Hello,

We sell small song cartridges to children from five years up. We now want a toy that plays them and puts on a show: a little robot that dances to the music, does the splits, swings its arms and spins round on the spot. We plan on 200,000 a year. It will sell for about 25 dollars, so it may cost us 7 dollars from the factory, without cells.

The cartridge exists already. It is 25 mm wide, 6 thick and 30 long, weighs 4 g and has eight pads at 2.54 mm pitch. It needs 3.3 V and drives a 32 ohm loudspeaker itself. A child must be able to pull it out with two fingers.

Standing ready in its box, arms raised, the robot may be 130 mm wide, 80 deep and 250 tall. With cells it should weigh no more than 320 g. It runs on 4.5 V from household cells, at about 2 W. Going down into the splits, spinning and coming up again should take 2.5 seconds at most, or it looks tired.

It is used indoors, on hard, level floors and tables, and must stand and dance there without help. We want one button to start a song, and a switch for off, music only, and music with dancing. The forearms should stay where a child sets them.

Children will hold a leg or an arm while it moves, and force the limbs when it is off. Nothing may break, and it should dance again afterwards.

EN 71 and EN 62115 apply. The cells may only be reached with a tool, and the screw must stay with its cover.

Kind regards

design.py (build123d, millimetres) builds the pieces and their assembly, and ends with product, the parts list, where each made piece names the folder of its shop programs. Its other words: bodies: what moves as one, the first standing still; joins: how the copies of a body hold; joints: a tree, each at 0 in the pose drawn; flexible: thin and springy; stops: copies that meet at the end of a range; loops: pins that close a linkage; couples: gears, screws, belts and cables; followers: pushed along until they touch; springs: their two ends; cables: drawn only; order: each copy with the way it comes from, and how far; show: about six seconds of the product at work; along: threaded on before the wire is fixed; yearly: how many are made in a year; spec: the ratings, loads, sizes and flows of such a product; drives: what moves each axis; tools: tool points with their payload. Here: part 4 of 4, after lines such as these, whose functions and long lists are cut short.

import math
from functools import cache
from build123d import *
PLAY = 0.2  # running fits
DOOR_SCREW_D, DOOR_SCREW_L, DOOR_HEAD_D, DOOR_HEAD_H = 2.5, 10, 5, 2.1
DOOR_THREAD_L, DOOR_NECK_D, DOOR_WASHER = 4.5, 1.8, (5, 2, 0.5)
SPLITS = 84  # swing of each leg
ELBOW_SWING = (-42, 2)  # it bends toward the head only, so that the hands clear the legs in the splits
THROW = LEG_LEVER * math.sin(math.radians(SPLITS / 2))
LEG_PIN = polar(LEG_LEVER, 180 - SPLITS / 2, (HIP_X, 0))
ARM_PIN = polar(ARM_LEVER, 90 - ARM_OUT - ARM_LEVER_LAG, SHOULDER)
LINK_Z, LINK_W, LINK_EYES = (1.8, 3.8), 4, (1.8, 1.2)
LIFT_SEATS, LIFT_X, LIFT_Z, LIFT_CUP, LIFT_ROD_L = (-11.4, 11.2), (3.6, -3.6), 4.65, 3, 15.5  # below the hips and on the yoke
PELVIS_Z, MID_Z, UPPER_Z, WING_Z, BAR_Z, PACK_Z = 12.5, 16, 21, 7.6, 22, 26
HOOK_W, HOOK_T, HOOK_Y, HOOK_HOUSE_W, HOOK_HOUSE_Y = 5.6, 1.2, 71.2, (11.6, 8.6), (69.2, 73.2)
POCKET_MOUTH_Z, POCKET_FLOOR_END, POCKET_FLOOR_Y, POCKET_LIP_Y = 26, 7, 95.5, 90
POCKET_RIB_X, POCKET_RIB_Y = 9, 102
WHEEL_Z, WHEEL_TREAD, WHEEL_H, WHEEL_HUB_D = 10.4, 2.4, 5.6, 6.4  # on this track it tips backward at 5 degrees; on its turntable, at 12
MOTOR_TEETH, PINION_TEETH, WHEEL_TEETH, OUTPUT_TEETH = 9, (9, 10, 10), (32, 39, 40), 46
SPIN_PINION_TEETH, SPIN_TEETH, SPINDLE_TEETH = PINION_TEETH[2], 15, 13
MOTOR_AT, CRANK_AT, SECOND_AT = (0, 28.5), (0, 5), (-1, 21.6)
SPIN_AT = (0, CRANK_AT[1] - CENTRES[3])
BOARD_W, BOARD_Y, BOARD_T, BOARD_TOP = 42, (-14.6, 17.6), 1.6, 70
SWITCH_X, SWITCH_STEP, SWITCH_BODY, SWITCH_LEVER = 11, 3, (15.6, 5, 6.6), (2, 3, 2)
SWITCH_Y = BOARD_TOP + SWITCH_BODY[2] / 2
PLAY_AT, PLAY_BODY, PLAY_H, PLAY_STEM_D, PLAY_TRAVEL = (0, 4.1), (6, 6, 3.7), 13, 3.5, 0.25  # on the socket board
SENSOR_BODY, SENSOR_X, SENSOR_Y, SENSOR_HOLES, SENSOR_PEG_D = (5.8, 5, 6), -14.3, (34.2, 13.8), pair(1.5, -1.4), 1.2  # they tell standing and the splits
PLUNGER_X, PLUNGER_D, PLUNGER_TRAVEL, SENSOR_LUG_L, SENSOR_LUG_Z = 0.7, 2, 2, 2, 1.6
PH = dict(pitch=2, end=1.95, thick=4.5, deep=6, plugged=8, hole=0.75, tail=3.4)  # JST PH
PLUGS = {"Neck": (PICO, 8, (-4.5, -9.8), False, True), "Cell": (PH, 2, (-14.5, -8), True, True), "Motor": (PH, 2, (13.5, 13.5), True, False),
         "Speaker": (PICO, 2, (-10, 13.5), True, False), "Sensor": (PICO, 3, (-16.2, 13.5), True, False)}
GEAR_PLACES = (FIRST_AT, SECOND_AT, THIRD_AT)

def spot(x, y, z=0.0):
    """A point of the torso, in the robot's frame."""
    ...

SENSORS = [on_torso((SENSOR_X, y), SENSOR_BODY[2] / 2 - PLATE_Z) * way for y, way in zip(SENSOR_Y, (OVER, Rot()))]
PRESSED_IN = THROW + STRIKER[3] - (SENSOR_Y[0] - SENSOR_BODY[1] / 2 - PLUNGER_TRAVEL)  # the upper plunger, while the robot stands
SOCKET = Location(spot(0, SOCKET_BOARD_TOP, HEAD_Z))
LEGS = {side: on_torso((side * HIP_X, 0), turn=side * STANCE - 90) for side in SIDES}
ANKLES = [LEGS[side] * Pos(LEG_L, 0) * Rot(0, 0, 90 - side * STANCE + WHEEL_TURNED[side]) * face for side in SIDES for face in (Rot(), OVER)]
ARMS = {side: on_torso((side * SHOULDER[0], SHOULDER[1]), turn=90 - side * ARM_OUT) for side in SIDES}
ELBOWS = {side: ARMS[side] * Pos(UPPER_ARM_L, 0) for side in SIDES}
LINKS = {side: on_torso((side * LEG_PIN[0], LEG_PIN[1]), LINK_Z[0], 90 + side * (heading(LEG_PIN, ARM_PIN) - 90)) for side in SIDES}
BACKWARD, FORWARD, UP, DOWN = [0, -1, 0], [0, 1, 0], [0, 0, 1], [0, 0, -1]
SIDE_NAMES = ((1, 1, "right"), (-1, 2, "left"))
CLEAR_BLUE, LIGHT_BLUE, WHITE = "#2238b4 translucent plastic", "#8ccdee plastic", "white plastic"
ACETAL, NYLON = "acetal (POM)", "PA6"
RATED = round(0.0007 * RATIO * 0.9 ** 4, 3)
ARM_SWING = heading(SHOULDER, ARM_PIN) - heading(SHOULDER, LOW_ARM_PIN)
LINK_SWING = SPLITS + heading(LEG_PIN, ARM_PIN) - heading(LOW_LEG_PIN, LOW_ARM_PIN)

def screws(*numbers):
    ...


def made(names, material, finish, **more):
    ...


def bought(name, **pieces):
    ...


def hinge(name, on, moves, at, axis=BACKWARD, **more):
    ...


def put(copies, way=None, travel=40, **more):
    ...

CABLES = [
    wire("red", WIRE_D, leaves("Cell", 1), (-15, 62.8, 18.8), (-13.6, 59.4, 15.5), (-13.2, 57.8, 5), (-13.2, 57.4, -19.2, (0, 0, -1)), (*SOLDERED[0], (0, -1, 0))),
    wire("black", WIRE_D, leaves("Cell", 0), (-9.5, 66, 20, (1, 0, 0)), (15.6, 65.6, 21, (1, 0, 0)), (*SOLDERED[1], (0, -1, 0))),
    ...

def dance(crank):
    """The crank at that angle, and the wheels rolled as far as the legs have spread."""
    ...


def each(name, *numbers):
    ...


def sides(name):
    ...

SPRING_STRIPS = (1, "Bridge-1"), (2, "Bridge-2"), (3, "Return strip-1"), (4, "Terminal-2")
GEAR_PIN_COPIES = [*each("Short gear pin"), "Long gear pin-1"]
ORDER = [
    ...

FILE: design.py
    put(sides("forearm front"), FORWARD), put(each("Hand"), BACKWARD), put(sides("forearm back"), BACKWARD), put(screws(21, 22), BACKWARD),
    put(screws(23, 24), FORWARD),
    put(each("Cell", 1, 2, 3), BACKWARD, 70),
    put("@door", turn={"at": spot(0, HOOK_HOUSE_Y[0], PACK_Z + HOOK_T + PLAY), "axis": [-1, 0, 0], "angle": 8}, path=[[0, -0.3, -2.4], [0, -40, 0]]),
    put("Door screw-1", BACKWARD),
]

product = {
    "name": "Hit Clips",
    "yearly": 200000,
    "pieces": {
        **made(["Chest shell", "Back shell", "Helmet"], "ABS", CLEAR_BLUE),  # of the clear grade, MABS
        **made(["Battery door", "Cell box"], "ABS", "#2c46c0 plastic", set=True),
        **made(["Head back", "Face"], "ABS", "#2b2d36 plastic"),
        **made(["Hand"], "PVC", "#2b2d36 plastic"),  # a plasticised toy grade, so that the fingers bend and don't snap
        **made(["Wheel"], "ABS", "#4c4e62 plastic"),
        **made(["Switch slider", "Play button", "Leg back", "Leg front", "Upper arm back", "Upper arm front", "Right forearm back", "Right forearm front",
                "Left forearm back", "Left forearm front", "Gearbox frame", "Gearbox lid", "Gearbox back", "Spindle bracket", "Turntable"], "ABS", LIGHT_BLUE),
        **made(["Motor pinion", "Second gear", "Output gear", "Crank", "Clutch cap", "Spindle gear", "Right hip lever", "Left hip lever", "Shoulder lever"], ACETAL, WHITE),
        **made(["Arm link"], "PA6-GF30", WHITE),
        **made(["First gear", "Third gear", "Spin pinion", "Spin bevel", "Clutch plate", "Yoke"], NYLON, WHITE),
        **made(["Turntable pad"], "rubber", "black rubber"),
        **made(["Axle"], "cold-heading steel C10C", "zinc steel"),
        **made(["Bridge", "Terminal", "Return strip"], "steel DC01", "nickel"),
        **made(["Cell spring", "Clutch spring", "Lift spring", "Hip spring"], "spring steel", "steel"),
        **made(["Main board", "Socket board"], "FR4", "green"),
        "Screw": {"bought": "TAPPING 2.2x8", "finish": "brass"},  # all screws are yellow-passivated steel
        "Short screw": {"bought": "TAPPING 2.2x6.5", "finish": "brass"},
        "Door screw": {"bought": "captive pan head screw M2.5 x 10, waisted", "material": "steel", "finish": "brass", "grams": 0.5,
                       "threads": [{"male": True, "d": DOOR_SCREW_D, "pitch": 0.45, "from": [0, 0, DOOR_THREAD_L - DOOR_SCREW_L], "to": [0, 0, -DOOR_SCREW_L]}]},
        "Door washer": {"bought": "nylon retaining washer for M2.5, 5 x 2 x 0.5", "material": "pa6", "finish": WHITE, "grams": 0.01, "flexible": True},
        "Door nut": {"bought": "ISO4032 M2.5"},
        "Short gear pin": {"bought": "ISO2338 2x12"},
        "Long gear pin": {"bought": "ISO2338 2x16"},
        "Hip ball": {"bought": "BALL 4"},
        "Friction ring": {"bought": "ORING 3x1"},
        "Spin ring": {"bought": "ORING 4x1"},
        "Shoulder ring": {"bought": "O-ring 7 x 1, NBR 50 Shore A", "material": "rubber NBR", "finish": "black rubber", "grams": 0.02},  # soft, so that both arms slip well before the clutch does
        "Cell": {"bought": "CELL AA", "grams": 23},
        **bought("small brushed DC motor 130, 3.7 V, 13000 rpm", Motor=("steel", "zinc steel", 16.6), Motor_shaft=("steel", "steel", 0.27)),
        **bought("small loudspeaker 28 x 5, 32 ohm, 0.25 W", Speaker_basket=("zinc steel", "zinc steel", 5.2), Speaker_cone=("polyester film", "black", 0.16),
                 Speaker_gasket=("grey board", "grey", 0.08), Speaker_terminals=("epoxy board with solder pads", "green", 0.03)),
        **bought("slide switch DP3T, right angle, 3 mm travel, 12 V 0.3 A", Mode_switch=("zinc steel", "zinc steel", 1.1), Mode_switch_lever=("pom", "black plastic", 0.04)),
        **bought("tactile switch 6 x 6 x 13, 1.6 N, 12 V 50 mA", Play_switch=("pa6", "black plastic", 0.3), Play_switch_stem=("pom", "grey plastic", 0.13)),
        **bought("detector switch, plunger 2 mm, 0.3 N, 12 V 0.1 A", Position_switch=("pa6", "black plastic", 0.25), Position_switch_plunger=("pom", WHITE, 0.01)),
        **bought("spring contact connector 2.54 mm pitch, 8 ways, 0.7 N a contact, 1 A", Cartridge_connector=("pa6", "black plastic", 0.5), Cartridge_contact=("phosphor bronze", "gold", 0.04)),
        **{f"{name} {part}": {"bought": f"connector {kind['pitch']} mm pitch, {count} ways, {2 if kind is PH else 1} A, {sold}", "material": "pa6", "finish": WHITE, "grams": round(grams * count * kind["pitch"], 2)}
           for name, (kind, count, *_, lying) in PLUGS.items() for part, sold, grams in (("header", "side-entry header" if lying else "top-entry header", 0.03), ("plug", "crimp plug", 0.02))},
    },
    "bodies": {
        "torso": ["Chest shell-1"],
        "rotor": ["Motor shaft-1", "Motor pinion-1"],
        "first gear": ["First gear-1"], "second gear": ["Second gear-1"], "third gear": ["Third gear-1"],
        "spin gear": ["Spin pinion-1", "Spin ring-1", "Spin bevel-1"],
        "crank": ["Crank-1", "Output gear-1", "Clutch plate-1", "Clutch spring-1", "Clutch cap-1", *screws(17)],
        "turntable": ["Spindle gear-1", "Turntable-1", "Turntable pad-1", *screws(18)],
        "yoke": ["Yoke-1"],
        "slider": ["Switch slider-1", "Mode switch lever-1"],
        "button": ["Play button-1", "Play switch stem-1"],
        "stand plunger": ["Position switch plunger-1"], "splits plunger": ["Position switch plunger-2"],
        **{f"{name} {body}": copies for _, n, name in SIDE_NAMES for body, copies in {
            "leg": [f"Leg front-{n}", f"Leg back-{n}", f"{name.title()} hip lever-1", f"Hip ball-{n}", f"Hip spring-{n}", *screws(18 + n, 22 + n)],
            "rear wheel": [f"Axle-{2 * n - 1}", f"Wheel-{2 * n - 1}"],
            "front wheel": [f"Axle-{2 * n}", f"Wheel-{2 * n}"],
            "link": [f"Arm link-{n}"],
            "upper arm": [f"Upper arm front-{n}", f"Upper arm back-{n}", f"Shoulder lever-{n}", f"Shoulder ring-{n}", f"Friction ring-{n}", f"Short screw-{n}"],
            "forearm": [f"{name.title()} forearm front-1", f"{name.title()} forearm back-1", f"Hand-{n}", *screws(20 + n)]}.items()},
    },
    "joins": [
        ["Motor pinion-1", "Motor shaft-1", "press"], ["Door washer-1", "Battery door-1", "press"],
        *[[pin, "Gearbox frame-1", "press"] for pin in GEAR_PIN_COPIES],
        *[[f"Wheel-{k}", f"Axle-{k}", "press"] for k in range(1, 5)],
        ["Turntable pad-1", "Turntable-1", "glue"], ["Speaker gasket-1", "Chest shell-1", "glue"],
        ["Battery door-1", "Bridge-1", "stake"], ["Battery door-1", "Return strip-1", "stake"],
        ["Cell box-1", "Bridge-2", "stake"], ["Cell box-1", "Terminal-1", "stake"], ["Cell box-1", "Terminal-2", "stake"],
        *[[f"Cell spring-{k}", strip, "solder"] for k, strip in SPRING_STRIPS],
        *[[f"Cartridge contact-{k}", "Socket board-1", "solder"] for k in range(1, 9)],
        ["Play switch-1", "Socket board-1", "solder"], ["Mode switch-1", "Main board-1", "solder"],
        *[[f"{name} header-1", "Main board-1", "solder"] for name in PLUGS],
        *[[f"{name} plug-1", f"{name} header-1", "press"] for name in PLUGS],  # friction-locked plugs that pull out by hand
    ],
    "joints": [
        hinge("crank", "torso", "crank", spot(*CRANK_AT)),
        *[hinge(name, "torso", name, spot(*at)) for name, at in zip(("first gear", "second gear", "third gear", "rotor", "spin gear"), (*GEAR_PLACES, MOTOR_AT, SPIN_AT))],
        hinge("turntable", "torso", "turntable", spot(*SPIN_AT), UP),
        {"name": "yoke", "type": "slide", "on": "torso", "moves": "yoke", "at": spot(0, THROW), "axis": DOWN, "range": [0, 2 * THROW]},
        *[joint for side, n, name in SIDE_NAMES for joint in (
            hinge(f"{name} hip", "torso", f"{name} leg", LEGS[side].position, [0, -side, 0], range=[0, SPLITS]),
            *(hinge(f"{name} {end} wheel", f"{name} leg", f"{name} {end} wheel", (place * Pos(0, 0, WHEEL_Z)).position) for end, place in zip(("rear", "front"), ANKLES[2 * n - 2:])),
            hinge(f"{name} link", f"{name} leg", f"{name} link", LINKS[side].position, [0, side, 0], range=[0, LINK_SWING]),
            hinge(f"{name} shoulder", "torso", f"{name} upper arm", ARMS[side].position, [0, side, 0], range=[0, ARM_SWING]),
            hinge(f"{name} elbow", f"{name} upper arm", f"{name} forearm", ELBOWS[side].position, [0, side, 0], range=list(ELBOW_SWING),
                  holds_by=[f"Friction ring-{n}", f"{name.title()} forearm front-1"]))],
        {"name": "mode", "type": "slide", "on": "torso", "moves": "slider", "at": spot(SWITCH_X, SWITCH_Y, -BOARD_Y[0]), "axis": [1, 0, 0], "range": [-2 * SWITCH_STEP, 0]},
        {"name": "play", "type": "slide", "on": "torso", "moves": "button", "at": list((SOCKET * Pos(*PLAY_AT, PLAY_BODY[2])).position), "axis": DOWN, "range": [0, PLAY_TRAVEL]},
        *[{"name": f"{name} switch", "type": "slide", "on": "torso", "moves": f"{name} plunger", "at": list((place * Pos(PLUNGER_X, SENSOR_BODY[1] / 2)).position), "axis": way,
           "range": [-pressed, PLUNGER_TRAVEL - pressed]} for name, place, way, pressed in zip(("stand", "splits"), SENSORS, (UP, DOWN), (PRESSED_IN, 0))],
    ],
    "stops": [{"joint": f"{name} elbow", "at": ELBOW_SWING[1], "between": [f"{name.title()} forearm front-1", f"Upper arm front-{n}"]} for _, n, name in SIDE_NAMES],
    "followers": [{"joint": f"{name} switch", "between": [f"Position switch plunger-{n}", "Yoke-1"], "toward": -1} for n, name in ((1, "stand"), (2, "splits"))],
    "springs": [{"copy": copy, "from": ["torso", spot(x, LIFT_SEATS[0], LIFT_Z)], "to": ["yoke", spot(x, THROW + LIFT_SEATS[1], LIFT_Z)]} for copy, x in zip(each("Lift spring"), LIFT_X)],
    "loops": [
        {"between": ["yoke", "crank"], "type": "slot", "at": spot(0, CRANK_AT[1] + THROW), "axis": BACKWARD, "along": [1, 0, 0]},
        *[loop for side, _, name in SIDE_NAMES for loop in (
            {"between": ["yoke", f"{name} leg"], "type": "slot", "at": spot(side * LEG_PIN[0], LEG_PIN[1]), "axis": BACKWARD, "along": [1, 0, 0]},
            {"between": [f"{name} link", f"{name} upper arm"], "at": spot(side * ARM_PIN[0], ARM_PIN[1], sum(LINK_Z) / 2), "axis": BACKWARD})],
    ],
    "couples": [
        {"follows": "third gear", "drive": "crank", "ratio": -OUTPUT_TEETH / PINION_TEETH[2], "between": ["Third gear-1", "Output gear-1"]},
        {"follows": "second gear", "drive": "third gear", "ratio": -WHEEL_TEETH[2] / PINION_TEETH[1], "between": ["Second gear-1", "Third gear-1"]},
        {"follows": "first gear", "drive": "second gear", "ratio": -WHEEL_TEETH[1] / PINION_TEETH[0], "between": ["First gear-1", "Second gear-1"]},
        {"follows": "rotor", "drive": "first gear", "ratio": -WHEEL_TEETH[0] / MOTOR_TEETH, "between": ["Motor pinion-1", "First gear-1"]},
        {"follows": "spin gear", "drive": "crank", "ratio": -OUTPUT_TEETH / SPIN_PINION_TEETH, "between": ["Spin pinion-1", "Output gear-1"]},
        {"follows": "turntable", "drive": "spin gear", "ratio": -SPIN_TEETH / SPINDLE_TEETH, "between": ["Spindle gear-1", "Spin bevel-1"]},
    ],
    # The motor gives 0.7 N mm at its best and 2.4 N mm stalled (1.7 on used cells); each of four meshes passes 90%, so the crank has 0.13 and 0.45 N m (0.32), and the clutch ends that at 0.22.
    # With the lift springs, rising or sinking asks 0.12 N m greased (friction 0.12) and 0.15 dry (0.2).
    "drives": [{"joint": "crank", "by": ["Motor-1", "Motor shaft-1"], "rated": RATED, "peak": 0.22, "speed": 220}],
    "tools": [{"on": "Helmet-1", "at": spot(0, (POCKET_FLOOR_Y + POCKET_RIB_Y) / 2, POCKET_MOUTH_Z / 2), "payload_kg": 0.004}],  # the cartridge
    # Rails: three AA cells give 4.5 V and up to 1.5 A, through the red and black wires, a 2 A plug, a resettable fuse (holds 0.75 A), a polarity guard and a transistor that the mode switch turns on;
    # its first position cuts all. A regulator makes 3.3 V, up to 0.25 A, for the controller and the cartridge.
    # Motor: an H-bridge of four 4 A transistors over a 0.47 ohm, 2 W shunt; 0.15 to 0.5 A dancing, 0.7 A with the clutch slipping, 1.3 A as it starts. Orange and blue wires on a 2 A plug.
    # The controller reads the shunt, and cuts the motor off when it draws over 0.95 A for 0.1 s.
    # Position switches: two inputs of the controller, closed within 24 degrees of standing (white) and 38 of the splits (green), with a grey common. It stops the motor if neither changes for 2 s.
    # Speaker: the cartridge's push-pull output, 0.1 A at its peaks, yellow wires. Cartridge: supply, ground, start, two audio lines and three signal lines on the eight neck wires.
    # Play switch: it closes the start line, which the controller also reads.
    "cables": CABLES,
    "order": ORDER,
    # The body sinks as the legs spread. From 142 to 218 degrees of the crank it stands on the turntable, and the controller slows the motor to spin it once round.
    "show": [{"move": {"play": PLAY_TRAVEL, "right elbow": -25, "left elbow": -25}, "seconds": 0.5},
             {"move": {"play": 0, **dance(80)}, "seconds": 0.6}, {"move": dance(0), "seconds": 0.6}, {"move": dance(142), "seconds": 1},
             {"move": dance(218), "seconds": 0.9, "steady": True}, {"move": dance(360), "seconds": 1},
             {"move": dance(420), "seconds": 0.5}, {"move": {**dance(360), "right elbow": 0, "left elbow": 0}, "seconds": 0.5}],
    "spec": {"grams": 280,
             "size": [116, None, 225], "volts": 4.5, "watts": 2,
             "work": [{"drive": "crank", "by": "motor", "out": "yoke", "travel": 12, "newtons": 25, "rated": round(1000 * RATED)}]},  # lifting its own weight out of the splits
}
